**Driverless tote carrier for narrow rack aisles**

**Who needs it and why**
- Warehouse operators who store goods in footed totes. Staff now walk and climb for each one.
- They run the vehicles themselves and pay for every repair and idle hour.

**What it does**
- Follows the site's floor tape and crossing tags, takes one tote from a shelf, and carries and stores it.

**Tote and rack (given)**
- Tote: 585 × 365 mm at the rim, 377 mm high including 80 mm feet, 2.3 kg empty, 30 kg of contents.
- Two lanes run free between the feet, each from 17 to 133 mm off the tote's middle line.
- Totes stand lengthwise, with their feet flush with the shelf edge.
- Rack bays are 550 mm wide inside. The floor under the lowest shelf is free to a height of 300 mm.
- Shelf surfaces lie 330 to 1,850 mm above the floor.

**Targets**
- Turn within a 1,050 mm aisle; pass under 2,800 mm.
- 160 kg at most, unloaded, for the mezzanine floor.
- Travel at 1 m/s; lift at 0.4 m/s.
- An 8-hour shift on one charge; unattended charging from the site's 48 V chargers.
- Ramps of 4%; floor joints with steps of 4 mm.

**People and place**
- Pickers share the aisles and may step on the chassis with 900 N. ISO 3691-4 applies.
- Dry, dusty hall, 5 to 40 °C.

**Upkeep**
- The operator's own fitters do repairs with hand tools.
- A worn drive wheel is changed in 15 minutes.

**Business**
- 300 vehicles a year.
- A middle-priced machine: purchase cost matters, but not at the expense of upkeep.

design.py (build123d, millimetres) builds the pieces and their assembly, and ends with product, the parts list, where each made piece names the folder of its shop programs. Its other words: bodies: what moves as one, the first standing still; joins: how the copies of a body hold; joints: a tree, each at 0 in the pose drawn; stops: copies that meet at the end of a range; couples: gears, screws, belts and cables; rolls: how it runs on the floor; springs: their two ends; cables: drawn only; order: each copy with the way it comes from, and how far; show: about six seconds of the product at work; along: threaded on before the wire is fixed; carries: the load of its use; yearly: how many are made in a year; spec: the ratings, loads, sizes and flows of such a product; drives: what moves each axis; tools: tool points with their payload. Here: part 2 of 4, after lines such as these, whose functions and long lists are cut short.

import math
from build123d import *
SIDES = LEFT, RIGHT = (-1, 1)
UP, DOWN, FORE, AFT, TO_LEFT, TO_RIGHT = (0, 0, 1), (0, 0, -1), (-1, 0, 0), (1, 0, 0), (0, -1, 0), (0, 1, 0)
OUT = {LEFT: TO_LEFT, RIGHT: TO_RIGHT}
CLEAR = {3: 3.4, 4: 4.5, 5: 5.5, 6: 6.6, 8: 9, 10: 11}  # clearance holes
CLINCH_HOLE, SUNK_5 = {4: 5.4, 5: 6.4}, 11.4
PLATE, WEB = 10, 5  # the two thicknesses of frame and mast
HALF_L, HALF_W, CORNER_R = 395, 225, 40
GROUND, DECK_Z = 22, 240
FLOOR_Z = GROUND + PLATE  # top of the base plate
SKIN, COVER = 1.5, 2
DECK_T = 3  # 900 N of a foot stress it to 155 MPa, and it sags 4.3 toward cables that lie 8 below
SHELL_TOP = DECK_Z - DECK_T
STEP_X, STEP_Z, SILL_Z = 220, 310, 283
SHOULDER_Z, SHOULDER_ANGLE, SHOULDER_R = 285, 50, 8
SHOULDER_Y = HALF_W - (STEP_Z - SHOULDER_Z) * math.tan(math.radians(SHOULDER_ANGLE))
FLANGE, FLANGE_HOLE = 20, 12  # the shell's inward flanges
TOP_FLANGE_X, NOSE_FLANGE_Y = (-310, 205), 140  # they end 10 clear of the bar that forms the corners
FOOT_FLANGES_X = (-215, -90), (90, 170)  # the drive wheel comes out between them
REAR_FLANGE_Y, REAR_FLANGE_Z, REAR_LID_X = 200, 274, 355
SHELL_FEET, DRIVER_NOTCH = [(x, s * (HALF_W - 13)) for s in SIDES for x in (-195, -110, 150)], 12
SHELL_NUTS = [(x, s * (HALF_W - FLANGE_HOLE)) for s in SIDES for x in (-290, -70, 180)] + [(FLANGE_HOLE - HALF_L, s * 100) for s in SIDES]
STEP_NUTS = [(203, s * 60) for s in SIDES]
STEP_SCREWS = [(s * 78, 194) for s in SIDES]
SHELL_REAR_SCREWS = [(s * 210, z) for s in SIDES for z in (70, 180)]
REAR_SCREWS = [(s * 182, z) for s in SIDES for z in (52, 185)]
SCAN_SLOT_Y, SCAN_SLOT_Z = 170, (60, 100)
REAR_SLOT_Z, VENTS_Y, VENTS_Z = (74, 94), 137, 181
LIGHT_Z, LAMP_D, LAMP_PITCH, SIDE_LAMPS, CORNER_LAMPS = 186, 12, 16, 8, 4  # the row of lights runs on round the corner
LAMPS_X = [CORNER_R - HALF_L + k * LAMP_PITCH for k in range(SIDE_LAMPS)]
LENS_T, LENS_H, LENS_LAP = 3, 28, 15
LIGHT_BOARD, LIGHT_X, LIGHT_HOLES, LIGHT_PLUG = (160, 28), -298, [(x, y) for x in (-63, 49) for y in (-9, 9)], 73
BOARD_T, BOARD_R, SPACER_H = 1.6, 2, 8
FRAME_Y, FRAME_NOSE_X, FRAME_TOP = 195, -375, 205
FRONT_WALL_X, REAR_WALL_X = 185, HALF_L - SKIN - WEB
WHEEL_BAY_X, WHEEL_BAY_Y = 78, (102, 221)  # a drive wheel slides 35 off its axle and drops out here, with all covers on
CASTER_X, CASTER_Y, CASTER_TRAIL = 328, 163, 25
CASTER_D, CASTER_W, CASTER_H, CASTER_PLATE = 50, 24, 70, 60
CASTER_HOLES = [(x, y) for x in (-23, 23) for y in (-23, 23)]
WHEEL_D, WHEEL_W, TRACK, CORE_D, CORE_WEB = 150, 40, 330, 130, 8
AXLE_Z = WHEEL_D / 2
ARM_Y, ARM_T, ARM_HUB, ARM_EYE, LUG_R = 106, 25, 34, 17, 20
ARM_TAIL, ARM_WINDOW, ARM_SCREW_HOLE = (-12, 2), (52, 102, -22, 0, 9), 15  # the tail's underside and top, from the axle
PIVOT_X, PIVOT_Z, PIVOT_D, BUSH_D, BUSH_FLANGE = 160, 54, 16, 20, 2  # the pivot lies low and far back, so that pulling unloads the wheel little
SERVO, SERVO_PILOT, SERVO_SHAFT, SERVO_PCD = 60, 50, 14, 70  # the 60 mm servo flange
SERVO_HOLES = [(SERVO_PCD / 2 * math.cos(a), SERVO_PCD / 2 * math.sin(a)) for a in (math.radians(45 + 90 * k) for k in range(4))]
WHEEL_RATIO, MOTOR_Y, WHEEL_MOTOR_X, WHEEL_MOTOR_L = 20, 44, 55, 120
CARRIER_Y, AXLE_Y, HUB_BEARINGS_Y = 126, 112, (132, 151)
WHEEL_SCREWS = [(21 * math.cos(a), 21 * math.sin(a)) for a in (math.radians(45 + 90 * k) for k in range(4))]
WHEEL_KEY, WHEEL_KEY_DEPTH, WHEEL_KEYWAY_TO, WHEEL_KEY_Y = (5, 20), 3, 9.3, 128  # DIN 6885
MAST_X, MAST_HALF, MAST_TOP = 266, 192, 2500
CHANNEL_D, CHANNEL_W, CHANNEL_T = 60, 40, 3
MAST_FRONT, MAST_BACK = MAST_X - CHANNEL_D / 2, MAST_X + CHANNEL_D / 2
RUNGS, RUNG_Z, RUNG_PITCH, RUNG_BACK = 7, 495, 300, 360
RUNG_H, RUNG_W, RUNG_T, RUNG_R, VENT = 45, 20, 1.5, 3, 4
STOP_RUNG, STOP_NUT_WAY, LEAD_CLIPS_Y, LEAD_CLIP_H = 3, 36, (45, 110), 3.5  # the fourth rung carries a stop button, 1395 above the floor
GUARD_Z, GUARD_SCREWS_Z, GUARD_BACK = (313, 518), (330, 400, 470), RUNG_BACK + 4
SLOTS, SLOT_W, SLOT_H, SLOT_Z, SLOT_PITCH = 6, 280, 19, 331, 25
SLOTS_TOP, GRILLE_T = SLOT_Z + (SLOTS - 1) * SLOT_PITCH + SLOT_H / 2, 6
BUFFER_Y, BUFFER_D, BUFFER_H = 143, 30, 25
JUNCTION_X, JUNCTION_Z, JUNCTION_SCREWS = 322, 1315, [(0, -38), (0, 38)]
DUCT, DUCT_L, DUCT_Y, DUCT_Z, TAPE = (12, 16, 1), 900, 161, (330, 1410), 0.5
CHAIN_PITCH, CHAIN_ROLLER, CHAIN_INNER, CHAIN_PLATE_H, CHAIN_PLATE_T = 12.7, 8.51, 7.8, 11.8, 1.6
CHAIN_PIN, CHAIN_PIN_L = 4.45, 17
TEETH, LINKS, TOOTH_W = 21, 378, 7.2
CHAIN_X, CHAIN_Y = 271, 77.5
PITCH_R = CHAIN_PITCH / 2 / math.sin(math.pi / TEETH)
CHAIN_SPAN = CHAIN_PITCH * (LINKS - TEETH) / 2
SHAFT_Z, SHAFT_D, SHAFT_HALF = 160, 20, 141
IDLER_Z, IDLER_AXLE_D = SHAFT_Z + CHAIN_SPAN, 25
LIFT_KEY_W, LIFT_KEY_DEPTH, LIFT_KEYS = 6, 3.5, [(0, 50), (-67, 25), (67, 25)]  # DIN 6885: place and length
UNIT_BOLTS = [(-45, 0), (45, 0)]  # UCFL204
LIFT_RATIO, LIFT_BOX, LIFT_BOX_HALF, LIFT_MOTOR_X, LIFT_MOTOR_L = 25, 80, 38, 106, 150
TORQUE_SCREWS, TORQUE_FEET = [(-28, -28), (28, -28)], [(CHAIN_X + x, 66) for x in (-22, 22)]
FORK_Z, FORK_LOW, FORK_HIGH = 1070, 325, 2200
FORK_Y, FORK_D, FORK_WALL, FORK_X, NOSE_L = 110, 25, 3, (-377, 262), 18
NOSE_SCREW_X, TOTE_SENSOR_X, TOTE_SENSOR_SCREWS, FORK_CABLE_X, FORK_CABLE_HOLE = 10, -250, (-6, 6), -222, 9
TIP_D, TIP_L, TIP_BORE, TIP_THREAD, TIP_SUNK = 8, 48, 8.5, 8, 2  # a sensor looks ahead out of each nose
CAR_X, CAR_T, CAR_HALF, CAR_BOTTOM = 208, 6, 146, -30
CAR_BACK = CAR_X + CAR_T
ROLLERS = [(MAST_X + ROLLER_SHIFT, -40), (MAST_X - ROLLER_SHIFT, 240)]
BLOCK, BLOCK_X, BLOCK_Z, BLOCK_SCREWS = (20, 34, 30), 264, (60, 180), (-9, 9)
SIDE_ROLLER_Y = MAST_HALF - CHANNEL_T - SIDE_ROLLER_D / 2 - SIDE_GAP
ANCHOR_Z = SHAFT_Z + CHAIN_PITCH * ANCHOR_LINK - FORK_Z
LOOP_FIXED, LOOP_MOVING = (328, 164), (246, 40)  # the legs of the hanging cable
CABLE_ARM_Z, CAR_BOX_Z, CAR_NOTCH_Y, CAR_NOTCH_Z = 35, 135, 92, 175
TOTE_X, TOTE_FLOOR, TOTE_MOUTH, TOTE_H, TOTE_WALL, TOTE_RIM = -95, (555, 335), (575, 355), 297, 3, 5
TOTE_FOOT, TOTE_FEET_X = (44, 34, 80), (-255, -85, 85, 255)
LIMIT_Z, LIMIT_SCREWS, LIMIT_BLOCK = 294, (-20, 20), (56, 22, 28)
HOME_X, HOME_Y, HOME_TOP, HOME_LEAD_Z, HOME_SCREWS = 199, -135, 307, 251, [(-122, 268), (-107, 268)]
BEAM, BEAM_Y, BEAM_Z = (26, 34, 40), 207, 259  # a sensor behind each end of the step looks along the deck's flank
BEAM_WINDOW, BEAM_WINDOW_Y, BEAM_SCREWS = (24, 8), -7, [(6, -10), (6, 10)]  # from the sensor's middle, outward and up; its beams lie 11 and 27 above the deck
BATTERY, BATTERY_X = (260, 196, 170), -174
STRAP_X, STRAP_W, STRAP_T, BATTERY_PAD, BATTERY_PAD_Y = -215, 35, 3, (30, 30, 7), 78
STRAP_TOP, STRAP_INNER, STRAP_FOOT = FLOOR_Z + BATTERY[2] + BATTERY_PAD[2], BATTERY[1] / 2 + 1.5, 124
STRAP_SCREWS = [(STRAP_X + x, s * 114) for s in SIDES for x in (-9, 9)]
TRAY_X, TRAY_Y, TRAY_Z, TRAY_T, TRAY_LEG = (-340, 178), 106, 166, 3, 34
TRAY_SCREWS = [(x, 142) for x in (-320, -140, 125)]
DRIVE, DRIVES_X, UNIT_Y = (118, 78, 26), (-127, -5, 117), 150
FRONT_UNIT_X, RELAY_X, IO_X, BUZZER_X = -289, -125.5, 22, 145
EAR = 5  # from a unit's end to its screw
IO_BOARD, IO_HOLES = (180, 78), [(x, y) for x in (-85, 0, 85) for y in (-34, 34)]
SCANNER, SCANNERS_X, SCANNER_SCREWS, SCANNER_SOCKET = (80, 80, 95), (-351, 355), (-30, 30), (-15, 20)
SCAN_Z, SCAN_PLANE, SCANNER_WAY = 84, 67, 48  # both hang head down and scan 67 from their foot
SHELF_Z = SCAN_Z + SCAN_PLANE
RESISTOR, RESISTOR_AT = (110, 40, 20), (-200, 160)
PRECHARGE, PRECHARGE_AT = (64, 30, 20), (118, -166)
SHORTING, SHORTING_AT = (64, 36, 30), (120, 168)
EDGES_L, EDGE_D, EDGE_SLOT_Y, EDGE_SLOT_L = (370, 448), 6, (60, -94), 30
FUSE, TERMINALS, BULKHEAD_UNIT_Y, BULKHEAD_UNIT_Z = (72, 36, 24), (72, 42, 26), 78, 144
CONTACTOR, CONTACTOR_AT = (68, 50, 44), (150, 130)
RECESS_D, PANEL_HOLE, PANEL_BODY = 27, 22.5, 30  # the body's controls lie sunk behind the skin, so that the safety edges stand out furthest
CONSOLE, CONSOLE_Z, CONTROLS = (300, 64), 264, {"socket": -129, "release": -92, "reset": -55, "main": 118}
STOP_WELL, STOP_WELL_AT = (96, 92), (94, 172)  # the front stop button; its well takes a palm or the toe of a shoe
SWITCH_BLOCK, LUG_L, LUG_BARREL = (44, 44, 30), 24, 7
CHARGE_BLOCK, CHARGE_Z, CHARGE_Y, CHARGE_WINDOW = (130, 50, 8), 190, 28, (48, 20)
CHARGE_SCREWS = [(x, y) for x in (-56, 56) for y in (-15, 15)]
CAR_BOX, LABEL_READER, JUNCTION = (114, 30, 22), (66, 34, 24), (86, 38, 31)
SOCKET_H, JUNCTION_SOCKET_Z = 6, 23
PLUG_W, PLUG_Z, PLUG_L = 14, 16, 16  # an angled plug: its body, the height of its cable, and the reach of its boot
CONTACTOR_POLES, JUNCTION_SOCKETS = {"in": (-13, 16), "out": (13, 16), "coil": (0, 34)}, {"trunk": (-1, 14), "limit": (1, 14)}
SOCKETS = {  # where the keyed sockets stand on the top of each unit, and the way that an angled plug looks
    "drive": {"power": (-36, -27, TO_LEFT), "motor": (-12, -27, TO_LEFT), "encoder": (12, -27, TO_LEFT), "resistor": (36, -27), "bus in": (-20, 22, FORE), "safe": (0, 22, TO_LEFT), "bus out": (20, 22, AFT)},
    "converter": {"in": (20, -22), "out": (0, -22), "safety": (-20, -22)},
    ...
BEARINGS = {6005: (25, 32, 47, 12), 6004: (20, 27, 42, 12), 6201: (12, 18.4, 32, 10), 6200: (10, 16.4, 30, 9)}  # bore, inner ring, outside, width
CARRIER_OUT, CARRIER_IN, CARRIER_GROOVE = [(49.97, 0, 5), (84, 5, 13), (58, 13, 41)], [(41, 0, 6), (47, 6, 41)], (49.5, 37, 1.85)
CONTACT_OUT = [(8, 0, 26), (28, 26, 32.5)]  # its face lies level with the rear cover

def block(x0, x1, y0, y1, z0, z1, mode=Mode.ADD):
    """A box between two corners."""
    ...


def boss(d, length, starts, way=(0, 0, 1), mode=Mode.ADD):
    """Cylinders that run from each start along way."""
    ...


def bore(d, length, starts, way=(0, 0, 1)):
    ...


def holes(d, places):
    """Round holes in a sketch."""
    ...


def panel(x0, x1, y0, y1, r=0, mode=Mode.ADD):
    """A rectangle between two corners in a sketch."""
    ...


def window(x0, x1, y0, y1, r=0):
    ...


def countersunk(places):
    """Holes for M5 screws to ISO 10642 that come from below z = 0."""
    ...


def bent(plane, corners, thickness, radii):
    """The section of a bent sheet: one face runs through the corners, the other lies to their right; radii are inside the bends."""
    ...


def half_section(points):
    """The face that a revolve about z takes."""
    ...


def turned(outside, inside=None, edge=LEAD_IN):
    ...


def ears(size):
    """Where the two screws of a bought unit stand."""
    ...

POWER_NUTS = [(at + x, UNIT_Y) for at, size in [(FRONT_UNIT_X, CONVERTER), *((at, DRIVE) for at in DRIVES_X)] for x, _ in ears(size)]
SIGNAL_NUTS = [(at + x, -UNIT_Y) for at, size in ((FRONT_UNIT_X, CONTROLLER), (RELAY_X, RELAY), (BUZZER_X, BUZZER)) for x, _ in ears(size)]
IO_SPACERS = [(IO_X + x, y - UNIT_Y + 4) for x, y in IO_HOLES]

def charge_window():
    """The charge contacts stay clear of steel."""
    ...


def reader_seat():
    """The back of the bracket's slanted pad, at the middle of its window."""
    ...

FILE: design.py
# ---------------------------------------------------------------- covers


def make_body_shell():
    back, rise_x, relief = HALF_L - 2 * SKIN - 1, STEP_X + COVER + 0.3, 2 * SKIN + 1
    plan = [(HALF_L, -REAR_FLANGE_Y), (HALF_L, -HALF_W), (-HALF_L, -HALF_W), (-HALF_L, HALF_W), (HALF_L, HALF_W), (HALF_L, REAR_FLANGE_Y)]
    with BuildPart() as half:
        extrude(bent(Plane.XY.offset(FLOOR_Z), plan, SKIN, [SKIN, CORNER_R - SKIN, CORNER_R - SKIN, SKIN]), REAR_FLANGE_Z - FLOOR_Z, dir=(0, 0, 1))
        split(bisect_by=Plane.XZ)
        block(-HALF_L, rise_x, -HALF_W, 0, SHELL_TOP, STEP_Z, Mode.SUBTRACT)
        shoulder = [(-HALF_W, REAR_FLANGE_Z), (-HALF_W, SHOULDER_Z), (-SHOULDER_Y, STEP_Z)]
        extrude(bent(Plane.YZ.offset(rise_x), shoulder, SKIN, [SHOULDER_R]), back - rise_x, dir=(1, 0, 0))
        top = [(-HALF_W, SHELL_TOP - relief), (-HALF_W, SHELL_TOP), (FLANGE - HALF_W, SHELL_TOP)]
        foot = [(FLANGE - HALF_W, FLOOR_Z), (-HALF_W, FLOOR_Z), (-HALF_W, FLOOR_Z + relief)]
        for (x0, x1), corners in ((TOP_FLANGE_X, top), *((span, foot) for span in FOOT_FLANGES_X)):
            block(x0 - SKIN, x1 + SKIN, -HALF_W, FLANGE - HALF_W, corners[0][1], corners[2][1], Mode.SUBTRACT)
            extrude(bent(Plane.YZ.offset(x0), corners, SKIN, [SKIN]), x1 - x0, dir=(1, 0, 0))
        for x, y in SHELL_FEET[:3]:  # the driver reaches the foot screws from above
            block(x - DRIVER_NOTCH / 2, x + DRIVER_NOTCH / 2, y - DRIVER_NOTCH / 2, 0, SHELL_TOP - SKIN, SHELL_TOP, Mode.SUBTRACT)
        block(-HALF_L, FLANGE - HALF_L, -NOSE_FLANGE_Y - SKIN, 0, SHELL_TOP - relief, SHELL_TOP, Mode.SUBTRACT)
        nose = [(-HALF_L, SHELL_TOP - relief), (-HALF_L, SHELL_TOP), (FLANGE - HALF_L, SHELL_TOP)]
        extrude(bent(Plane.XZ, nose, SKIN, [SKIN]), NOSE_FLANGE_Y, dir=(0, -1, 0))
        bore(LAMP_D, 2 * CORNER_R, [(x, CORNER_R - HALF_W, LIGHT_Z) for x in LAMPS_X], TO_LEFT)
        for k in range(1, CORNER_LAMPS + 1):
            bore(LAMP_D, 2 * CORNER_R, [(LAMPS_X[0], CORNER_R - HALF_W, LIGHT_Z)], Vector(TO_LEFT).rotate(Axis.Z, -90 * k / CORNER_LAMPS))
        mirror(half.part, Plane.XZ)
        with BuildSketch(Plane.YZ.offset(-HALF_L)):
            panel(-SCAN_SLOT_Y, SCAN_SLOT_Y, *SCAN_SLOT_Z, 8)
            with Locations(STOP_WELL_AT):
                RectangleRounded(*STOP_WELL, 4)
        extrude(amount=SKIN, mode=Mode.SUBTRACT)
        bore(CLINCH_HOLE[4], SKIN, [(x, y, SHELL_TOP - SKIN) for x, y in SHELL_NUTS])
        bore(CLEAR[6], SKIN, [(x, y, FLOOR_Z) for x, y in SHELL_FEET])
        bore(CLEAR[6], SKIN, [(HALF_L - SKIN, y, z) for y, z in SHELL_REAR_SCREWS], (1, 0, 0))
    return half.part


def make_deck():
    with BuildPart() as deck:
        with BuildSketch() as outline:
            panel(-HALF_L, STEP_X - COVER - 0.2, -HALF_W, HALF_W)
            fillet(outline.vertices().group_by(Axis.X)[0], CORNER_R)
            holes(CLEAR[5], SHELL_NUTS + STEP_NUTS)
        extrude(amount=DECK_T)
    return deck.part


def make_step_front():
    leg_x, leg_z, leg_y, shelf_y, inner = FRONT_WALL_X - COVER, 183, 92, HALF_W - FLANGE - 3, MAST_HALF - CHANNEL_W
    section = [(leg_x, leg_z), (leg_x, SHELL_TOP), (STEP_X, SHELL_TOP), (STEP_X, STEP_Z)]
    with BuildPart() as step:
        extrude(bent(Plane.XZ, section, COVER, [COVER, COVER]), shelf_y, both=True)
        with BuildSketch(Plane.YZ.offset(STEP_X)):
            panel(-HALF_W, HALF_W, DECK_Z + 1, STEP_Z)
        extrude(amount=COVER)
        with BuildSketch(Plane.YZ.offset(STEP_X)):
            for s in SIDES:
                Polygon(*[(s * y, z) for y, z in ((HALF_W, SHOULDER_Z), (HALF_W, STEP_Z), (SHOULDER_Y, STEP_Z))][::s], align=None)
                panel(s * 31, s * inner, SILL_Z, STEP_Z)
                with Locations((s * (BEAM_Y + BEAM_WINDOW_Y), BEAM_Z)):
                    SlotOverall(*BEAM_WINDOW, rotation=90)  # the deck's beams pass
            panel(-31, 31, LIMIT_Z + 11, STEP_Z)
        extrude(amount=COVER, mode=Mode.SUBTRACT)
        for s in SIDES:
            block(STEP_X - 5, STEP_X + COVER, s * (CHAIN_Y - 13), s * (CHAIN_Y + 13), SHELL_TOP - COVER, STEP_Z, Mode.SUBTRACT)  # the chain runs clear here
            block(leg_x, FRONT_WALL_X + 4, s * leg_y, s * shelf_y, leg_z, SHELL_TOP, Mode.SUBTRACT)
        block(leg_x, FRONT_WALL_X, -55, 55, leg_z, 222, Mode.SUBTRACT)  # the lift motor and cables pass
        bore(CLEAR[6], COVER, [(leg_x, y, z) for y, z in STEP_SCREWS], (1, 0, 0))
        bore(CLINCH_HOLE[4], COVER, [(x, y, SHELL_TOP - COVER) for x, y in STEP_NUTS])
        bore(CLEAR[4], COVER, [(STEP_X, y, LIMIT_Z) for y in LIMIT_SCREWS], (1, 0, 0))
        bore(CLEAR[4], COVER, [(STEP_X, s * (BEAM_Y + y), BEAM_Z + z) for s in SIDES for y, z in BEAM_SCREWS], (1, 0, 0))
        bore(CLINCH_HOLE[4], COVER, [(STEP_X, y, z) for y, z in HOME_SCREWS], (1, 0, 0))
        bore(8, COVER, [(STEP_X, 0, LIMIT_Z), (STEP_X, HOME_Y, HOME_LEAD_Z)], (1, 0, 0))  # sensor leads
    return step.part


def make_rear_cover():
    lid_y, wing_y = MAST_HALF + 1, HALF_W - SKIN
    with BuildPart() as cover:
        extrude(bent(Plane.XZ, [(REAR_LID_X, STEP_Z), (HALF_L, STEP_Z), (HALF_L, REAR_FLANGE_Z)], SKIN, [SKIN]), lid_y, both=True)
        with BuildSketch(Plane.YZ.offset(HALF_L - SKIN)):
            right = [(REAR_FLANGE_Y - 0.5, FLOOR_Z), (REAR_FLANGE_Y - 0.5, REAR_FLANGE_Z + 0.5), (wing_y, REAR_FLANGE_Z + 0.5), (wing_y, SHOULDER_Z), (SHOULDER_Y + 4, STEP_Z - 4)]
            Polygon(*right, *[(-y, z) for y, z in reversed(right)], align=None)
            charge_window()
            window(-SCANNER[1] / 2 - 3, SCANNER[1] / 2 + 3, SHELF_Z - SCANNER[2] - 2, SHELF_Z + 2, 4)
            window(-SCAN_SLOT_Y, SCAN_SLOT_Y, *REAR_SLOT_Z, 8)
            holes(CLEAR[6], REAR_SCREWS)
            with Locations(*[(s * VENTS_Y, VENTS_Z) for s in SIDES]), GridLocations(0, 10, 1, 3):
                SlotOverall(38, 4, mode=Mode.SUBTRACT)
        extrude(amount=SKIN)
        with BuildSketch(Plane.YZ.offset(HALF_L - SKIN)), Locations((0, CONSOLE_Z)):
            RectangleRounded(*CONSOLE, 4)
        extrude(amount=SKIN, mode=Mode.SUBTRACT)
    return cover.part


def make_recess(size, controls):
    """An open box behind a window of the skin; its controls stand on z = 0."""
    depth = RECESS_D - SKIN
    with BuildPart() as recess:
        for plane, across_it, along_it in ((Plane.XZ, *size), (Plane.YZ, *size[::-1])):
            section = [(-across_it / 2, depth), (-across_it / 2, 0), (across_it / 2, 0), (across_it / 2, depth)]
            extrude(bent(plane, section, SKIN, [SKIN, SKIN]), along_it / 2 - 2 * SKIN, both=True)
        bore(PANEL_HOLE, SKIN, [(y, 0, 0) for y in controls], DOWN)
    return recess.part


def make_console():
    return make_recess(CONSOLE, CONTROLS.values())


def make_stop_well():
    return make_recess(STOP_WELL, [0])


def make_mast_guard():
    side, back = MAST_HALF + COVER, GUARD_BACK
    with BuildPart() as guard:
        plan = [(MAST_FRONT + 2, side), (back, side), (back, -side), (MAST_FRONT + 2, -side)]
        extrude(bent(Plane.XY.offset(GUARD_Z[0]), plan, COVER, [COVER, COVER]), GUARD_Z[1] - GUARD_Z[0], dir=(0, 0, 1))
        with BuildSketch(Plane.YZ.offset(back)):
            panel(-SLOT_W / 2, SLOT_W / 2, SLOT_Z - SLOT_H / 2, SLOTS_TOP, 2)
        extrude(amount=-COVER, mode=Mode.SUBTRACT)
        bore(CLEAR[6], 2 * side, [(MAST_X, -side, z) for z in GUARD_SCREWS_Z], (0, 1, 0))
    return guard.part


def make_grille():
    with BuildPart() as grille:
        with BuildSketch():
            panel(-SLOT_W / 2 - 10, SLOT_W / 2 + 10, GUARD_Z[0], SLOTS_TOP + 6, 2)
            with Locations(*[(0, SLOT_Z + k * SLOT_PITCH) for k in range(SLOTS)]):
                RectangleRounded(SLOT_W, SLOT_H, 2, mode=Mode.SUBTRACT)
        extrude(amount=GRILLE_T)
    return grille.part


def make_lens():
    plan = [(LAMPS_X[-1] + LENS_LAP, SKIN - HALF_W), (SKIN - HALF_L, SKIN - HALF_W), (SKIN - HALF_L, CORNER_R - HALF_W + LENS_LAP)]
    with BuildPart() as lens:
        extrude(bent(Plane.XY, plan, LENS_T, [CORNER_R - SKIN - LENS_T]), LENS_H / 2, both=True)
    return lens.part


def make_home_bracket():
    top = SILL_Z + COVER
    with BuildPart() as bracket:
        extrude(bent(Plane.XZ.offset(100), [(HOME_X - 8, top), (STEP_X, top), (STEP_X, 260)], COVER, [COVER]), 47, dir=(0, -1, 0))
        bore(8.3, COVER, [(HOME_X, HOME_Y, SILL_Z)])
        bore(CLEAR[4], COVER, [(STEP_X - COVER, y, z) for y, z in HOME_SCREWS], (1, 0, 0))
    return bracket.part


# ---------------------------------------------------------------- carriers of the electrics


def make_tray(side, nuts, spacers):
    corners = [(side * TRAY_Y, TRAY_Z), (side * FRAME_Y, TRAY_Z), (side * FRAME_Y, TRAY_Z - TRAY_LEG)][::side]
    with BuildPart() as tray:
        extrude(bent(Plane.YZ.offset(TRAY_X[0]), corners, TRAY_T, [TRAY_T + 1]), TRAY_X[1] - TRAY_X[0], dir=(1, 0, 0))
        with BuildSketch(Plane.XY.offset(TRAY_Z)):
            panel(STRAP_X - 22, STRAP_X + 22, side * (TRAY_Y - 10), side * 134, 6)  # the battery strap and its driver pass
            for d, places in ((CLINCH_HOLE[4], nuts), (3, spacers)):
                if places:
                    with Locations(*places):
                        Circle(d / 2)
        extrude(amount=-TRAY_T, mode=Mode.SUBTRACT)
        block(-WHEEL_BAY_X, WHEEL_BAY_X, side * (FRAME_Y - 2 * TRAY_T - 2), side * FRAME_Y, TRAY_Z - TRAY_LEG, TRAY_Z, Mode.SUBTRACT)  # the drive wheel passes
        bore(CLINCH_HOLE[5], TRAY_T, [(x, side * FRAME_Y, z) for x, z in TRAY_SCREWS], (0, -side, 0))
    return tray.part


def make_power_tray():
    return make_tray(RIGHT, POWER_NUTS, [])


def make_signal_tray():
    return make_tray(LEFT, SIGNAL_NUTS, IO_SPACERS)


def make_battery_strap():
    inner, top, foot = STRAP_INNER, STRAP_TOP, STRAP_FOOT
    with BuildPart() as strap:
        hat = [(foot, FLOOR_Z), (inner, FLOOR_Z), (inner, top), (-inner, top), (-inner, FLOOR_Z), (-foot, FLOOR_Z)]
        extrude(bent(Plane.YZ, hat, STRAP_T, [STRAP_T] * 4), STRAP_W / 2, both=True)
        bore(CLEAR[6], STRAP_T, [(x - STRAP_X, y, FLOOR_Z) for x, y in STRAP_SCREWS])
    return strap.part


def make_charge_block():
    w, h, t = CHARGE_BLOCK
    with BuildPart() as part:
        with BuildSketch():
            RectangleRounded(w, h, 5)
            holes(8.3, [(s * CHARGE_Y, 0) for s in SIDES])
        extrude(amount=t)
        countersunk(CHARGE_SCREWS)
    return part.part


def make_charge_contact():  # M8 stud
    with BuildPart() as contact:
        revolve(turned(CONTACT_OUT))
    return contact.part


def make_board(size, screws):
    with BuildPart() as board:
        with BuildSketch():
            RectangleRounded(*size, BOARD_R)
            holes(3.2, screws)
        extrude(amount=BOARD_T)
    return board.part


def make_light_board():
    return make_board(LIGHT_BOARD, LIGHT_HOLES)


def make_io_board():
    return make_board(IO_BOARD, IO_HOLES)


# ---------------------------------------------------------------- bought: standard parts

CAP_HEAD = {3: (5.5, 2.5), 4: (7, 3), 5: (8.5, 4), 6: (10, 5), 8: (13, 6), 10: (16, 8)}  # ISO 4762: head, key
BUTTON_HEAD = {3: (5.7, 1.65, 2), 4: (7.6, 2.2, 2.5), 5: (9.5, 2.75, 3), 6: (10.5, 3.3, 4), 8: (14, 4.4, 5), 10: (17.5, 5.5, 6)}  # ISO 7380: head, height, key
NUT_FLATS = {6: 10, 8: 13, 10: 16, 18: 24, 22: 27}


def make_screw(standard, d, length):
    r, tip = d / 2, min(0.12 * d, 0.6)
    if standard == "ISO4762":
        (head, key), top = CAP_HEAD[d], d
        outline = [(r, 0), (head / 2, 0), (head / 2, 0.9 * d), (0.45 * head, d)]
    elif standard == "ISO7380":
        head, top, key = BUTTON_HEAD[d]
        outline = [(r, 0), (head / 2, 0), (head / 2, 0.15 * top), (0.45 * head, 0.4 * top), (0.34 * head, 0.75 * top), (0.62 * key, top)]
    elif standard == "ISO10642":
        top, key, outline = 0, 0.6 * d, [(r, -0.62 * d), (1.12 * d, 0)]
    else:
        top, key, outline = 0, 0.5 * d, [(r, 0)]
    with BuildPart() as screw:
        revolve(half_section([(0, -length), (r - tip, -length), (r, tip - length), *outline, (0, top)]))
        with BuildSketch(Plane.XY.offset(top)):
            RegularPolygon(key / 2, 6, major_radius=False)
        extrude(amount=-0.4 * d, mode=Mode.SUBTRACT)
    return screw.part


def make_nut(d, height):
    with BuildPart() as nut:
        with BuildSketch():
            RegularPolygon(NUT_FLATS[d] / 2, 6, major_radius=False)
            Circle(d / 2, mode=Mode.SUBTRACT)
        extrude(amount=height)
    return nut.part


def make_bolt(d, length):
    with BuildPart() as bolt:
        with BuildSketch():
            RegularPolygon(NUT_FLATS[d] / 2, 6, major_radius=False)
        extrude(amount=0.66 * d)
        boss(d, length, [(0, 0)], DOWN)
    return bolt.part


def make_ring(inside, outside, height):
    with BuildPart() as ring:
        revolve(half_section([(inside / 2, 0), (outside / 2, 0), (outside / 2, height), (inside / 2, height)]))
    return ring.part


def make_inner_ring(number):
    d, shoulder, _, width = BEARINGS[number]
    with BuildPart() as ring:
        revolve(turned([(shoulder, 0, width)], [(d, 0, width)], 0.3))
    return ring.part


def make_outer_ring(number):
    _, shoulder, d, width = BEARINGS[number]
    with BuildPart() as ring:
        revolve(turned([(d, 0, width)], [(shoulder + 0.1, 0, width)], 0.3))
    return ring.part


def make_clinch_nut(d):
    with BuildPart() as nut:
        boss({4: 7.9, 5: 8.7}[d], 2, [(0, 0)])
        boss(CLINCH_HOLE[d], 0.9, [(0, 0)], (0, 0, -1))
        bore(d, 3, [(0, 0, -1)])
    return nut.part


def make_dowel(d, length):
    with BuildPart() as dowel:
        revolve(turned([(d, 0, length)], edge=d / 10))
    return dowel.part


def make_circlip(inside, outside, thickness):
    with BuildPart() as clip:
        with BuildSketch():
            Circle(outside / 2)
            Circle(inside / 2, mode=Mode.SUBTRACT)
            window(0, outside, -inside / 12, inside / 12)
        extrude(amount=thickness)
    return clip.part


def make_key(width, length):
    with BuildPart() as key:
        with BuildSketch(Plane.YZ):
            SlotOverall(length, width, rotation=90)
        extrude(amount=width)
    return key.part

def make_board_spacer():
    with BuildPart() as spacer:
        with BuildSketch():
            RegularPolygon(2.75, 6, major_radius=False)
        extrude(amount=SPACER_H)
        boss(3, 5, [(0, 0)], (0, 0, -1))
        bore(3, 6.5, [(0, 0, SPACER_H)], (0, 0, -1))
    return spacer.part


def make_pivot_bush():
    with BuildPart() as bush:
        revolve(turned([(BUSH_D + 0.04, -12, 0), (BUSH_D + 6, 0, BUSH_FLANGE)], [(PIVOT_D + 0.02, -12, BUSH_FLANGE)], 0.3))
    return bush.part


def make_buffer():
    with BuildPart() as buffer:
        boss(BUFFER_D, BUFFER_H, [(0, 0)])
        fillet(buffer.edges().sort_by(Axis.Z)[-1], 4)
        boss(6, PLATE, [(0, 0)], (0, 0, -1))
    return buffer.part


def make_grommet():
    with BuildPart() as grommet:
        revolve(turned([(9.5, -1.5, 0), (8, 0, COVER), (11, COVER, COVER + 2)], [(4, -1.5, COVER + 2)], 0.3))
    return grommet.part


def make_foam_tape():
    with BuildPart() as tape:
        block(0, TAPE, -6, 6, 0, DUCT_L)
    return tape.part


def make_battery_pad():  # as the strap squeezes it, from 10
    long, wide, thick = BATTERY_PAD
    with BuildPart() as pad:
        block(-long / 2, long / 2, -wide / 2, wide / 2, 0, thick)
    return pad.part


def make_ring_lug():
    with BuildPart() as lug:
        with BuildSketch():
            Circle(7)
            panel(0, LUG_L, -LUG_BARREL / 2, LUG_BARREL / 2)
            holes(8.4, [(0, 0)])
        extrude(amount=1)
        boss(LUG_BARREL, 12, [(LUG_L, 0, LUG_BARREL / 2 + 0.2)], (-1, 0, 0))
    return lug.part


def make_loom_tie():
    with BuildPart() as tie:
        block(-9.5, 9.5, -9.5, 9.5, 0, 4)
        with BuildSketch(Plane.YZ):
            panel(-9.1, 16.1, 3, 23.1, 4)
            window(-8.1, 15.1, 4, 22.1, 3)
        extrude(amount=1.8, both=True)
    return tie.part


def make_fork_plug():
    with BuildPart() as plug:
        revolve(turned([(FORK_D - 2 * FORK_WALL + 0.8, -10, 0), (FORK_D, 0, 3)], [(15, -10, 0), (10, 0, 3)]))
    return plug.part


def make_cable_clamp():
    with BuildPart() as clamp:
        with BuildSketch(Plane.XZ):
            panel(-9, 9, -2, 0)
            panel(-5.5, 5.5, -15.5, 0, 2)
            holes(7.1, [(0, -6)])
            holes(3.1, [(0, -12)])
        extrude(amount=6, both=True)
    return clamp.part


def make_lead_clip():
    with BuildPart() as clip:
        with BuildSketch(Plane.XZ):
            panel(-8, 8, 0, 1)
            panel(-3.5, 3.5, 0, 2 * LEAD_CLIP_H, 1)
            holes(4.1, [(0, LEAD_CLIP_H)])
        extrude(amount=8, both=True)
    return clip.part


def make_gland():
    with BuildPart() as gland:
        with BuildSketch():
            RegularPolygon(7.5, 6, major_radius=False)
        extrude(amount=3.5)
        revolve(half_section([(0, -8), (6, -8), (6, 5.5), (8.35, 5.5), (8.35, 16), (6, 22), (0, 22)]))
        bore(7, 30, [(0, 0, -8)])
    return gland.part


# ---------------------------------------------------------------- bought: drives, wheels and chains

CARRIER_FLANGE_Y = CARRIER_Y + CARRIER_OUT[1][2]
MOTOR_DROP, MOTOR_FLANGE, MOTOR_SHAFT_L, MOTOR_KEY_Z, MOTOR_SOCKETS = ARM_Y - MOTOR_Y, 8, 30, 17, {"motor": -45, "encoder": -80}


def rotor_steps(length, gap=0):
    """Encoder disc, brake disc, magnets and journals, from the tail to the flange; with a gap, the room that they turn in."""
    core, fit = 84 - length, gap / 5
    return [(28 + 2 * gap, 10 - length - gap, 12 - length + gap), (10 + fit, 12 - length + gap, 36 - length - gap), (42 + 2 * gap, 36 - length - gap, 40 - length + gap),
            (12 + fit, 40 - length + gap, core - 14 - gap), (30 + 2 * gap, core - 14 - gap, gap - 14), (SERVO_SHAFT + fit, gap - 14, MOTOR_SHAFT_L)]


def wheel_keyway(z):
    with BuildSketch(Plane.YZ.offset(SERVO_SHAFT / 2)) as keyway, Locations((0, z)):
        SlotOverall(WHEEL_KEY[1], WHEEL_KEY[0], rotation=90)
    return keyway.sketch


def angled_plug(foot, way):
    """A keyed plug on the socket at foot; its cable leaves along way."""
    with Locations(foot * Pos(0, 0, PLUG_Z)):
        Box(PLUG_W, PLUG_W, PLUG_W)
    with Locations(foot):
        Cylinder(5, PLUG_Z, align=(Align.CENTER, Align.CENTER, Align.MIN))
    boss(10, PLUG_L, [(foot * Pos(0, 0, PLUG_Z)).position], way)


def make_motor_case(length, plugs=None):
    half = SERVO / 2
    with BuildPart() as case:
        with BuildSketch():
            RectangleRounded(SERVO, SERVO, 3)
            holes(CLEAR[5], SERVO_HOLES)
        extrude(amount=-MOTOR_FLANGE)
        with BuildSketch():
            Rectangle(SERVO, SERVO)
            with GridLocations(SERVO, SERVO, 2, 2):
                RectangleRounded(22, 22, 5, mode=Mode.SUBTRACT)
        extrude(amount=-length)
        bore(CLEAR[5], MOTOR_FLANGE, SERVO_HOLES, (0, 0, -1))
        boss(SERVO_PILOT - 0.04, 3, [(0, 0)])
        boss(14, SOCKET_H, [(half, 0, z) for z in MOTOR_SOCKETS.values()], (1, 0, 0))
        for z in MOTOR_SOCKETS.values() if plugs else ():
            angled_plug(Plane((half, 0, z), z_dir=AFT).location, plugs)
        for d, z0, z1 in rotor_steps(length, 0.4):
            bore(d, z1 - z0, [(0, 0, z0)])
    return case.part


def make_motor_rotor(length):
    with BuildPart() as rotor:
        revolve(turned(rotor_steps(length), edge=0.3))
        extrude(wheel_keyway(MOTOR_KEY_Z), WHEEL_KEY_DEPTH, FORE, mode=Mode.SUBTRACT)
    return rotor.part


def input_flange(face, z):
    """The servo flange of a gearbox, which looks along x."""
    block(face - 12, face, -SERVO / 2, SERVO / 2, z - SERVO / 2, z + SERVO / 2)
    bore(SERVO_PILOT, 3.5, [(face, 0, z)], (-1, 0, 0))
    bore(5, 12, [(face, y, z + k) for y, k in SERVO_HOLES], (-1, 0, 0))
    bore(38.1, 10.2, [(face - 11.9, 0, z)], (-1, 0, 0))  # the input's bearing


def make_wheel_gearbox():
    half = SERVO / 2
    with BuildPart() as box:
        block(-half, half, -half, half, -12, 0)
        bore(5, 12, SERVO_HOLES, (0, 0, -1))
        boss(SERVO_PILOT - 0.04, 3, [(0, 0)])
        boss(58, MOTOR_DROP - half, [(0, 0)], (0, 0, -1))
        block(-half, half, -half, half, -MOTOR_DROP - half, half - MOTOR_DROP)
        boss(56, WHEEL_MOTOR_X - half, [(half, 0, -MOTOR_DROP)], (1, 0, 0))
        input_flange(WHEEL_MOTOR_X, -MOTOR_DROP)
        bore(SERVO_SHAFT + 0.08, 50, [(0, 0, 3)], (0, 0, -1))
        bore(46, 22, [(0, 0, -6)], (0, 0, -1))  # planetary stage
        bore(52, 34, [(0, 0, -44)], (0, 0, -1))  # bevel stage
        bore(28.1, 40, [(WHEEL_MOTOR_X, 0, -MOTOR_DROP)], (-1, 0, 0))
    return box.part


def make_wheel_gearbox_output():
    with BuildPart() as output:
        revolve(turned([(46, -51, -45), (SERVO_SHAFT, -45, -27.7), (45, -27.7, -6.3), (SERVO_SHAFT - 0.02, -6.3, 35)], edge=0.4))
        extrude(wheel_keyway(WHEEL_KEY_Y - ARM_Y), WHEEL_KEY_DEPTH, FORE, mode=Mode.SUBTRACT)
    return output.part


def make_gearbox_input(reach):
    """Keyed hub and pinion, drawn on the motor's own axis."""
    with BuildPart() as hub:
        revolve(turned([(28, 5, 12), (38, 12, 22), (28, 22, MOTOR_SHAFT_L + 1), (20, MOTOR_SHAFT_L + 1, reach)], edge=0.4))
        bore(SERVO_SHAFT + 0.02, MOTOR_SHAFT_L + 0.5, [(0, 0)])
        block(0, WHEEL_KEYWAY_TO, -WHEEL_KEY[0] / 2, WHEEL_KEY[0] / 2, 0, MOTOR_SHAFT_L - 1, Mode.SUBTRACT)
    return hub.part


def make_lift_gearbox():
    half = LIFT_BOX / 2
    with BuildPart() as box:
        with BuildSketch():
            RectangleRounded(LIFT_BOX, LIFT_BOX, 5)
        extrude(amount=LIFT_BOX_HALF, both=True)
        boss(58, LIFT_MOTOR_X - half, [(half, 0, 0)], (1, 0, 0))
        input_flange(LIFT_MOTOR_X, 0)
        bore(30.1, LIFT_BOX, [(0, 0, -half)])
        bore(62, 32, [(0, 0, -12.6)])
        bore(28.1, LIFT_MOTOR_X - 20, [(LIFT_MOTOR_X, 0, 0)], (-1, 0, 0))
        bore(6, 12, [(x, y, LIFT_BOX_HALF) for x, y in TORQUE_SCREWS], (0, 0, -1))
    return box.part


def keyed_bore(x):
    """A 20 mm bore with its keyway to DIN 6885, on the side x."""
    bore(SHAFT_D, 100, [(0, 0, -50)])
    block(0, x * (SHAFT_D / 2 + 2.8), -LIFT_KEY_W / 2, LIFT_KEY_W / 2, -50, 50, Mode.SUBTRACT)


def make_lift_gearbox_output():
    with BuildPart() as output:
        revolve(turned([(30, -42, -12.3), (34, -12.3, 11), (60, 11, 19.1), (30, 19.1, 42)], edge=0.4))
        keyed_bore(-1)
    return output.part


def make_wheel_core():
    with BuildPart() as core:
        revolve(turned([(CORE_D, 0, WHEEL_W)], [(CORE_D - 12, 0, WHEEL_W - CORE_WEB), (28, WHEEL_W - CORE_WEB, WHEEL_W)]))
        bore(CLEAR[6], WHEEL_W, WHEEL_SCREWS)
    return core.part


def make_tyre():
    with BuildPart() as tyre:
        boss(WHEEL_D, WHEEL_W, [(0, 0)])
        fillet(tyre.edges().filter_by(GeomType.CIRCLE), 4)
        bore(CORE_D, WHEEL_W, [(0, 0)])
    return tyre.part


def make_caster_plate():
    with BuildPart() as plate:
        with BuildSketch(Plane.XY.offset(CASTER_H)):
            RectangleRounded(CASTER_PLATE, CASTER_PLATE, 6)
            holes(CLEAR[6], CASTER_HOLES)
        extrude(amount=-3)
        revolve(turned([(22, CASTER_H - 16.2, CASTER_H - 14.1), (12, CASTER_H - 14.1, CASTER_H - 8), (44, CASTER_H - 8, CASTER_H - 2)], edge=0.3))  # race and king pin
    return plate.part


def make_caster_fork():
    half, z = CASTER_W / 2 + 0.3, CASTER_D / 2
    with BuildPart() as fork:
        with BuildSketch(Plane.XZ.offset(half), Plane.XZ.offset(-half - 3)) as leg:
            Polygon((-15, CASTER_H - 12), (CASTER_TRAIL - 7, z - 9), (CASTER_TRAIL + 11, z - 6), (15, CASTER_H - 12), align=None)
            fillet(leg.vertices().sort_by(Axis.Y)[:2], 6)
        extrude(amount=3)
        boss(44, 6, [(0, 0, CASTER_H - 14)])
        bore(12.1, 6, [(0, 0, CASTER_H - 14)])
        boss(8, 2 * half + 10, [(CASTER_TRAIL, -half - 5, z)], (0, 1, 0))
    return fork.part


def make_caster_wheel():
    with BuildPart() as wheel:
        boss(CASTER_D, CASTER_W, [(0, 0, -CASTER_W / 2)])
        fillet(wheel.edges().filter_by(GeomType.CIRCLE), 3)
        bore(8.08, CASTER_W, [(0, 0, -CASTER_W / 2)])
    return wheel.part


def sprocket_teeth():
    """Tooth gaps to ISO 606, the first on -x."""
    seat = CHAIN_ROLLER / 2 + 0.1
    with BuildSketch() as gap:
        Circle(seat)
        Polygon((-1.8, -3.96), (5, -7), (5, 7), (-1.8, 3.96), align=None)
    with BuildSketch() as teeth:
        Circle(PITCH_R + 3.1)
        with PolarLocations(PITCH_R, TEETH, 180):
            add(gap.sketch, mode=Mode.SUBTRACT)
    return teeth.sketch


def make_drive_sprocket():
    with BuildPart() as sprocket:
        extrude(sprocket_teeth(), TOOTH_W / 2, both=True)
        boss(50, 24.4, [(0, 0)], (0, 0, -1))
        keyed_bore(1)
        bore(6, 20, [(SHAFT_D / 2, 0, -14)], (1, 0, 0))
    return sprocket.part


def make_idler_sprocket():
    _, _, d, width = BEARINGS[6004]
    with BuildPart() as sprocket:
        extrude(sprocket_teeth(), TOOTH_W / 2, both=True)
        boss(56, width + 3, [(0, 0, -width / 2 - 2)])
        bore(d - 0.015, width + 1, [(0, 0, -width / 2)])
        bore(d - 5, width, [(0, 0)], (0, 0, -1))
    return sprocket.part


def make_chain():
    step, straight, turn = 2 * math.pi / TEETH, (LINKS - TEETH + 1) // 2, TEETH // 2
    joints = [(-PITCH_R, CHAIN_PITCH * k) for k in range(straight)]
    joints += [(-PITCH_R * math.cos((k + 0.5) * step), CHAIN_SPAN + PITCH_R * math.sin((k + 0.5) * step)) for k in range(turn + 1)]
    joints += [(PITCH_R, CHAIN_SPAN - CHAIN_PITCH * (k + 1)) for k in range(straight - 1)]
    joints += [(PITCH_R * math.cos((k + 0.5) * step), -PITCH_R * math.sin((k + 0.5) * step)) for k in range(turn)]
    links = [Location(((a[0] + b[0]) / 2, (a[1] + b[1]) / 2), math.degrees(math.atan2(b[1] - a[1], b[0] - a[0]))) for a, b in zip(joints, joints[1:] + joints[:1])]
    half = CHAIN_INNER / 2
    with BuildPart() as inner:
        boss(CHAIN_ROLLER, CHAIN_INNER, [(s * CHAIN_PITCH / 2, 0, -half) for s in SIDES])
        with BuildSketch(Plane.XY.offset(half), Plane.XY.offset(-half - CHAIN_PLATE_T)):
            SlotCenterToCenter(CHAIN_PITCH, CHAIN_PLATE_H)
        extrude(amount=CHAIN_PLATE_T)
    with BuildPart() as outer:
        with BuildSketch(Plane.XY.offset(half + CHAIN_PLATE_T), Plane.XY.offset(-half - 2 * CHAIN_PLATE_T)):
            SlotCenterToCenter(CHAIN_PITCH, CHAIN_PLATE_H - 1)
        extrude(amount=CHAIN_PLATE_T)
        for e in SIDES:
            boss(CHAIN_PIN, CHAIN_PIN_L / 2 - half - CHAIN_PLATE_T, [(s * CHAIN_PITCH / 2, 0, e * CHAIN_PIN_L / 2) for s in SIDES], (0, 0, -e))
    with BuildPart() as chain:
        add([solid.moved(place) for k, place in enumerate(links) for solid in (inner, outer)[k % 2].solids()], clean=False)
    return chain.part


def make_unit_housing():
    with BuildPart() as housing:
        with BuildSketch() as flange:
            Polygon((-56.5, -9), (0, -33), (56.5, -9), (56.5, 9), (0, 33), (-56.5, 9), align=None)
            fillet(flange.vertices(), 8)
            holes(12, UNIT_BOLTS)
        extrude(amount=11)
        boss(58, 25.5, [(0, 0)])
        bore(30.1, 25.5, [(0, 0)])
        bore(40.2, 12.2, [(0, 0, 8.9)])
    return housing.part


def make_unit_ring():
    with BuildPart() as ring:
        revolve(turned([(30, 2.3, 9), (40, 9, 21), (30, 21, 33.3)], [(SHAFT_D, 2.3, 33.3)], 0.3))
        bore(6, 15, [(0, 0, 29.5)], (0, 1, 0))
    return ring.part


# ---------------------------------------------------------------- bought: electrics and tote


def make_eared_unit(size, sockets, fins=0, ear=3):
    """A closed unit on a foot with two screw ears; its sockets stand on its top."""
    length, width, height = size
    with BuildPart() as unit:
        with BuildSketch():
            RectangleRounded(length, width, 3)
            holes(CLEAR[4], ears(size))
        extrude(amount=ear)
        with BuildSketch():
            RectangleRounded(length - 4 * EAR, width, 3)
        extrude(amount=height)
        for k in range(fins):
            y = 5 * (k - (fins - 1) / 2)
            block(-length / 2, length / 2, y - 1.2, y + 1.2, height - 6, height, Mode.SUBTRACT)
        for x, y, *way in sockets.values():
            block(x - 5, x + 5, y - 5, y + 5, height, height + SOCKET_H)
            if way:
                angled_plug(Pos(x, y, height), *way)
    return unit.part


def make_contactor():
    with BuildPart() as contactor:
        add(make_eared_unit(CONTACTOR, {}, ear=4))
        boss(12, SOCKET_H, [(x, CONTACTOR[1] / 2, z) for x, z in CONTACTOR_POLES.values()], TO_RIGHT)
    return contactor.part


JUNCTION_GLAND = (2 * EAR - JUNCTION[0] / 2, JUNCTION_X - LOOP_FIXED[0], MAST_HALF - WEB - LOOP_FIXED[1])


def make_junction_box():
    with BuildPart() as box:
        add(make_eared_unit(JUNCTION, {}))
        for e, y in JUNCTION_SOCKETS.values():
            boss(10, SOCKET_H, [(e * (JUNCTION[0] / 2 - 2 * EAR), y, JUNCTION_SOCKET_Z)], (e, 0, 0))
        bore(12, 10, [JUNCTION_GLAND], AFT)  # M12 x 1.5
    return box.part


BATTERY_SOCKETS = {"plus": (-72, 150), "minus": (72, 150), "charge plus": (-48, 120), "charge minus": (48, 120), "data": (-48, 150)}


def make_battery():
    length, width, height = BATTERY
    with BuildPart() as battery:
        with BuildSketch():
            RectangleRounded(length, width, 6)
        extrude(amount=height)
        fillet(battery.edges().group_by(Axis.Z)[-1], 4)
        for x in (-95, 95):
            block(x - 14, x + 14, -50, 50, height - 18, height, Mode.SUBTRACT)  # grip wells
            block(x - 4, x + 4, -50, 50, height - 6, height)
        boss(16, SOCKET_H, [(length / 2, y, z) for y, z in BATTERY_SOCKETS.values()], (1, 0, 0))
    return battery.part


def make_floor_sensor(size, screw_y, socket_y=0):
    """It hangs in a window of the base plate, level with the underside."""
    length, width, height = size
    with BuildPart() as sensor:
        with BuildSketch():
            RectangleRounded(length, width, 3)
        extrude(amount=height)
        with BuildSketch(Plane.XY.offset(PLATE)):
            RectangleRounded(20, 2 * screw_y + 12, 3)
            holes(CLEAR[4], [(0, s * screw_y) for s in SIDES])
        extrude(amount=3)
        boss(12, SOCKET_H, [(0, socket_y, height)])
    return sensor.part


def make_scanner():
    long, wide, high = SCANNER
    with BuildPart() as scanner:
        with BuildSketch():
            RectangleRounded(long, wide, 8)
        extrude(amount=SCAN_PLANE - 17)
        revolve(half_section([(0, SCAN_PLANE - 17), (30, SCAN_PLANE - 17), (36, SCAN_PLANE + 17), (38, SCAN_PLANE + 17), (38, high - 3), (35, high), (0, high)]))
        bore(5, 13, [(0, y) for y in SCANNER_SCREWS])
        boss(12, SOCKET_H, [(SCANNER_SOCKET[0], -wide / 2, SCANNER_SOCKET[1])], TO_LEFT)
    return scanner.part


def make_barrel_sensor(d, length):
    with BuildPart() as sensor:
        revolve(turned([(d, 0, length)]))
    return sensor.part


def make_limit_switch():
    with BuildPart() as switch:
        with BuildSketch():
            RectangleRounded(*LIMIT_BLOCK[:2], 3)
        extrude(amount=LIMIT_BLOCK[2])
        with BuildSketch():
            RectangleRounded(20, 8, 3)
        extrude(amount=48)
        bore(4, 10, [(x, 0) for x in LIMIT_SCREWS])
    return switch.part


def make_tote_sensor():
    with BuildPart() as sensor:
        with BuildSketch():
            panel(-11, 11, -28, 6, 2)
            holes(CLEAR[3], [(x, 0) for x in TOTE_SENSOR_SCREWS])
        extrude(amount=12)
    return sensor.part


def make_beam_sensor():  # it looks out of its face on z = 0
    with BuildPart() as sensor:
        with BuildSketch():
            RectangleRounded(*BEAM[:2], 2)
        extrude(amount=BEAM[2])
        bore(4, 10, BEAM_SCREWS)
    return sensor.part


def make_safety_edge(length):
    with BuildPart() as edge:
        block(0, EDGE_D, -length / 2, length / 2, 0, PLATE)
        fillet(edge.edges().filter_by(Axis.Y).group_by(Axis.X)[-1], 4)
    return edge.part


def make_stop_button():
    with BuildPart() as button:
        revolve(half_section([(0, -PANEL_BODY), (11, -PANEL_BODY), (11, 0), (15, 0), (15, 7), (10, 7), (10, 13), (20, 13), (20, 19), (15, 24), (0, 26)]))
    return button.part


def make_panel_unit():
    """The threaded body and the bezel of a 22 mm control."""
    with BuildPart() as control:
        revolve(half_section([(0, -PANEL_BODY), (11, -PANEL_BODY), (11, 0), (14.5, 0), (14.5, 7), (12.5, 10), (0, 10)]))
    return control.part


def make_reset_button():
    with BuildPart() as button:
        add(make_panel_unit())
        boss(20, 12, [(0, 0)])
    return button.part


def make_release_switch():  # without its key
    with BuildPart() as switch:
        add(make_panel_unit())
        boss(18, 16, [(0, 0)])
        block(-4, 4, -1, 1, 4, 16, Mode.SUBTRACT)
    return switch.part


def make_service_socket():
    with BuildPart() as outlet:
        add(make_panel_unit())
        bore(17, 14, [(0, 0, 10)], DOWN)
        block(6.5, 9, -1.5, 1.5, -4, 10)  # key
    return outlet.part


def make_main_switch():
    with BuildPart() as switch:
        revolve(half_section([(0, -14), (11, -14), (11, 0), (19, 0), (19, 6), (14, 10), (0, 10)]))
        with BuildSketch():
            SlotOverall(36, 8)
        extrude(amount=24)
    return switch.part


def make_switch_block():
    with BuildPart() as body:
        with BuildSketch():
            RectangleRounded(*SWITCH_BLOCK[:2], 4)
        extrude(amount=SWITCH_BLOCK[2])
        bore(22, 14, [(0, 0)])
    return body.part


def make_antenna():
    with BuildPart() as antenna:
        revolve(half_section([(0, -PLATE), (6, -PLATE), (6, 0), (22, 0), (22, 9), (17, 15), (0, 16)]))
    return antenna.part


def make_tote():
    long, wide, high = TOTE_FOOT
    with BuildPart() as tote:
        for wall, mode in ((0, Mode.ADD), (TOTE_WALL, Mode.SUBTRACT)):
            for z, (length, width) in ((wall, TOTE_FLOOR), (TOTE_H, TOTE_MOUTH)):
                with BuildSketch(Plane.XY.offset(z)):
                    RectangleRounded(length - 2 * wall, width - 2 * wall, 12 - wall)
            loft(mode=mode)
        with BuildSketch(Plane.XY.offset(TOTE_H)):
            RectangleRounded(TOTE_MOUTH[0] + 2 * TOTE_RIM, TOTE_MOUTH[1] + 2 * TOTE_RIM, 12 + TOTE_RIM)
            RectangleRounded(TOTE_MOUTH[0] - 4, TOTE_MOUTH[1] - 4, 10, mode=Mode.SUBTRACT)
        extrude(amount=-8)
        feet = [(x, s * (TOTE_FLOOR[1] - wide - 1) / 2) for x in TOTE_FEET_X for s in SIDES] + [(x, 0) for x in TOTE_FEET_X[1:3]]
        for wall, mode in ((0, Mode.ADD), (TOTE_WALL, Mode.SUBTRACT)):
            with BuildSketch(), Locations(*feet):
                RectangleRounded(long - 2 * wall, wide - 2 * wall, 12 - wall)
            extrude(amount=-high, mode=mode)
    return tote.part


# ---------------------------------------------------------------- places


def at(point, way=UP, x=None):
    """The piece's z looks along way."""
    return Location(Plane(point, x_dir=x, z_dir=way))


def lengthwise(side, y, thickness):
    """A plate that stands along the robot, its inner face y from the middle."""
    return at((0, side * y + (thickness if side == RIGHT else 0), 0), TO_LEFT, AFT)


def across(x):
    return at((x, 0, 0), AFT, TO_RIGHT)


def hub(side, y):
    return at((0, side * y, AXLE_Z), OUT[side], AFT)


def on_shaft(side, y):
    return at((CHAIN_X, side * y, SHAFT_Z), OUT[side], AFT)


def on_idler(side, y):
    return at((CHAIN_X, side * y, IDLER_Z), OUT[side], FORE)


CAR = Pos(0, 0, FORK_Z)
CASTERS = [Pos(e * CASTER_X, s * CASTER_Y, 0) for e in SIDES for s in SIDES]
WHEEL_MOTORS = [at((WHEEL_MOTOR_X, s * MOTOR_Y, AXLE_Z), FORE, UP) for s in SIDES]
LIFT_GEARBOX, LIFT_MOTOR = at((CHAIN_X, 0, SHAFT_Z), TO_RIGHT, FORE), at((CHAIN_X - LIFT_MOTOR_X, 0, SHAFT_Z), AFT, UP)
STUDS = [CAR * at((x, s * CAR_HALF, z), OUT[s], AFT) for s in SIDES for x, z in ROLLERS]
SIDE_ROLLERS = [CAR * at((BLOCK_X + BLOCK[0] / 2, s * SIDE_ROLLER_Y, z), AFT) for s in SIDES for z in BLOCK_Z]
KEEPERS = [CAR * at((CAR_BACK, s * CHAIN_Y, ANCHOR_Z), AFT, UP) for s in SIDES]
NOSES = [CAR * at((FORK_X[0], s * FORK_Y, -FORK_D / 2), FORE, TO_LEFT) for s in SIDES]
TIP_PLACES = [place * Pos(0, 0, NOSE_L - TIP_SUNK - TIP_L) for place in NOSES]
RUNG_LEVELS = [RUNG_Z + k * RUNG_PITCH for k in range(RUNGS)]
RUNG_PLACES = [at((RUNG_BACK - RUNG_W / 2, 0, z), TO_LEFT, AFT) for z in RUNG_LEVELS]
BEAM_PLACES = [at((STEP_X + COVER, s * BEAM_Y, BEAM_Z), AFT, OUT[s]) for s in SIDES]
SPRING_FOOT = AXLE_Z + ARM_TAIL[1]
LIGHTS = [at((LIGHT_X, s * (FRAME_Y + WEB + SPACER_H), LIGHT_Z), OUT[s], AFT) for s in SIDES]
IO_PLACE = Pos(IO_X, 4 - UNIT_Y, TRAY_Z + SPACER_H)
DRIVES = [Pos(x, UNIT_Y, TRAY_Z) for x in DRIVES_X]  # left wheel, right wheel, lift
CONVERTER_PLACE, CONTROLLER_PLACE = Pos(FRONT_UNIT_X, UNIT_Y, TRAY_Z), Pos(FRONT_UNIT_X, -UNIT_Y, TRAY_Z)
RELAY_PLACE, BUZZER_PLACE, RESISTOR_PLACE = Pos(RELAY_X, -UNIT_Y, TRAY_Z), Pos(BUZZER_X, -UNIT_Y, TRAY_Z), Pos(*RESISTOR_AT, FLOOR_Z)
FUSE_PLACE, TERMINALS_PLACE = (at((FRONT_WALL_X, s * BULKHEAD_UNIT_Y, BULKHEAD_UNIT_Z), FORE, UP) for s in SIDES)
PRECHARGE_PLACE, SHORTING_PLACE = Pos(*PRECHARGE_AT, FLOOR_Z), Pos(*SHORTING_AT, FLOOR_Z)
SCANNERS = [at((x, 0, SHELF_Z), DOWN, way) for x, way in zip(SCANNERS_X, (FORE, AFT))]
CONSOLE_PLACE, STOP_WELL_PLACE = at((HALF_L - RECESS_D, 0, CONSOLE_Z), AFT, TO_RIGHT), at((RECESS_D - HALF_L, *STOP_WELL_AT), FORE, TO_LEFT)
CONTROL_PLACES = {name: CONSOLE_PLACE * Pos(y, 0, 0) for name, y in CONTROLS.items()}
STOP_BUTTONS = [at((RUNG_BACK, 0, RUNG_LEVELS[STOP_RUNG]), AFT, TO_RIGHT), STOP_WELL_PLACE]
CONTACTOR_PLACE = at((REAR_WALL_X, *CONTACTOR_AT), FORE, TO_LEFT)
JUNCTION_PLACE = at((JUNCTION_X, MAST_HALF - WEB, JUNCTION_Z), TO_LEFT, UP)
CAR_BOX_PLACE, LABEL_READER_PLACE = CAR * at((CAR_BACK, 0, CAR_BOX_Z), AFT, TO_RIGHT), CAR * reader_seat()
GLANDS = [CAR * at((*LOOP_MOVING, CABLE_ARM_Z), DOWN), JUNCTION_PLACE * at(JUNCTION_GLAND, FORE)]
TOTE_SENSOR_PLACE = CAR * at((TOTE_SENSOR_X, FORK_D / 2 - FORK_Y + 12, -FORK_D / 2), TO_LEFT, AFT)
BATTERY_PLACE = Pos(BATTERY_X, 0, FLOOR_Z)
CHARGE_PLACE, CHARGE_BLOCK_PLACE = at((REAR_WALL_X, 0, CHARGE_Z), FORE, TO_RIGHT), at((REAR_WALL_X - CHARGE_BLOCK[2], 0, CHARGE_Z), AFT, TO_RIGHT)
HOME_L, UPPER_L = 44, 52
UPPER_X = CAR_BACK + 7.5  # the carriage plate passes the upper switch's face over the last 25 of the stroke; with all play and the channel's scatter 2.6 to 8.4 away, and the switch is sure to 9.7
LUGS = [CHARGE_PLACE * at((s * CHARGE_Y, 0, CHARGE_BLOCK[2] + 8.4), UP, (s, 0, 0)) for s in SIDES]


#
# 48 V, 40 A, 6 mm2: battery, fuse, main switch, terminal block; through the contactor and 20 A fuses to the three drives (2.5 mm2), and past it and a 5 A fuse to the converter.
# The precharge unit bridges the contactor with 22 ohm for half a second before that closes, which keeps the inrush under 3 A.
# 48 V, 20 A: the two charge contacts to the battery's switched charge port.
# 24 V, 1.4 A on a 2 A fuse: converter to the IO board, which feeds the controller, the drives' logic, the sensors, the lights and the buzzer; the mast and the carriage through a 0.5 A fuse of their own.
# 24 V, 2 A on a 3.15 A fuse: converter to the safety relay, which feeds both scanners, both deck beam sensors, the coils of contactor, precharge unit and shorting relay, and the three brakes.
# Scanners, deck beam sensors, stop buttons and safety edges go to the safety relay in two channels.
# Each drive has a safety lead of its own from the relay, with a plug that fits nowhere else: quick stop, two channels of safe torque off, the brake's supply, and the encoder's tracks for the monitor of speed, turning and height.
# A broken scanner field or deck beam is a protective stop: the drives run down a ramp that the relay watches, and only at standstill do the brakes close and the torque go off.
# The contactor stays in, and 2 s after the field is clear the relay frees the drives by itself; the buzzer sounds, and the robot goes on.
# A stop button, a safety edge or a ramp that isn't kept is an emergency stop: the relay also drops the contactor, and latches.
# It then starts again only when the reset button is pressed and let go, and only if the contactor's mirror contact, in the coil's lead, shows that it has opened.
# The IO board only reads the relay's status contacts: safe, warning field, protective stop, brakes released by hand.
# While it is held over, the key switch locks the torque off and feeds either the wheels' brakes, and the robot is pushed with 30 N, or the lift's; from the converter or from 24 V at the service socket.
# The lift motor's phases run through the shorting relay, which takes them off the drive and shorts them whenever the torque is off or the supply is gone; its coil has a lead from the safety relay.
# The key feeds the lift's brake only by way of that lead and the relay's force-guided break contact, so the brake can't be opened by hand unless the phases are shorted.
# The loaded carriage then sinks at 45 mm/s: 420 N are 0.71 N m at the motor, 5.6 A at 0.127 N m/A, and 19 W in three windings of 0.2 ohm.
# Each motor and its brake hang on its drive by one cable, its encoder by another; the lift drive feeds the braking resistor.
# CAN runs from the controller through the IO board to the drives, the battery, the line sensors and the crossing reader. It stays in the body: the label reader has an RS-485 line to the IO board.
# The limit, home, tote and tip sensors are inputs of the IO board; the antenna goes to the controller.
# The limit switches see the carriage over the last 15 and 25 of its stroke.


def plug(place, point, way=UP, body="frame"):
    """Where a cable ends, and the way it leaves."""
    spot = place * at(point, way)
    return body, spot.position, spot.z_axis.direction


def socket(place, size, kind, name, body="frame"):
    x, y, *way = SOCKETS[kind][name]
    return plug(place, Vector(x, y, size[2] + PLUG_Z) + Vector(*way) * PLUG_L, *way, body) if way else plug(place, (x, y, size[2] + SOCKET_H), UP, body)

def cable(d, colour, start, lead_out, corners, lead_in, end):
    """It leaves both plugs straight, and rounds each corner by a little over three diameters."""
    (first, a, a_way), (last, b, b_way) = PLUGS[start], PLUGS[end]
    points = [a, a + a_way * lead_out, *(Vector(*c) for c in corners), b + b_way * lead_in, b]
    ways = [(q - p).normalized() for p, q in zip(points, points[1:])]
    through = [[first, a, a_way]]
    for corner, into, out in zip(points[1:], ways, ways[1:]):
        back = (3 * d + 0.5) * math.tan(math.radians(into.get_angle(out)) / 2)
        through += [[first, p, way] for p, way in ((corner - into * back, into), (corner + out * back, out)) if min((p - through[-1][1]).length, (p - b).length) > 1.5]
    return {"d": d, "finish": f"{colour} rubber", "through": [*through, [last, b, -b_way]]}


HERE = Location()
PLUGS = {
    **{f"battery {name}": plug(BATTERY_PLACE, (BATTERY[0] / 2 + SOCKET_H, y, z), AFT) for name, (y, z) in BATTERY_SOCKETS.items()},
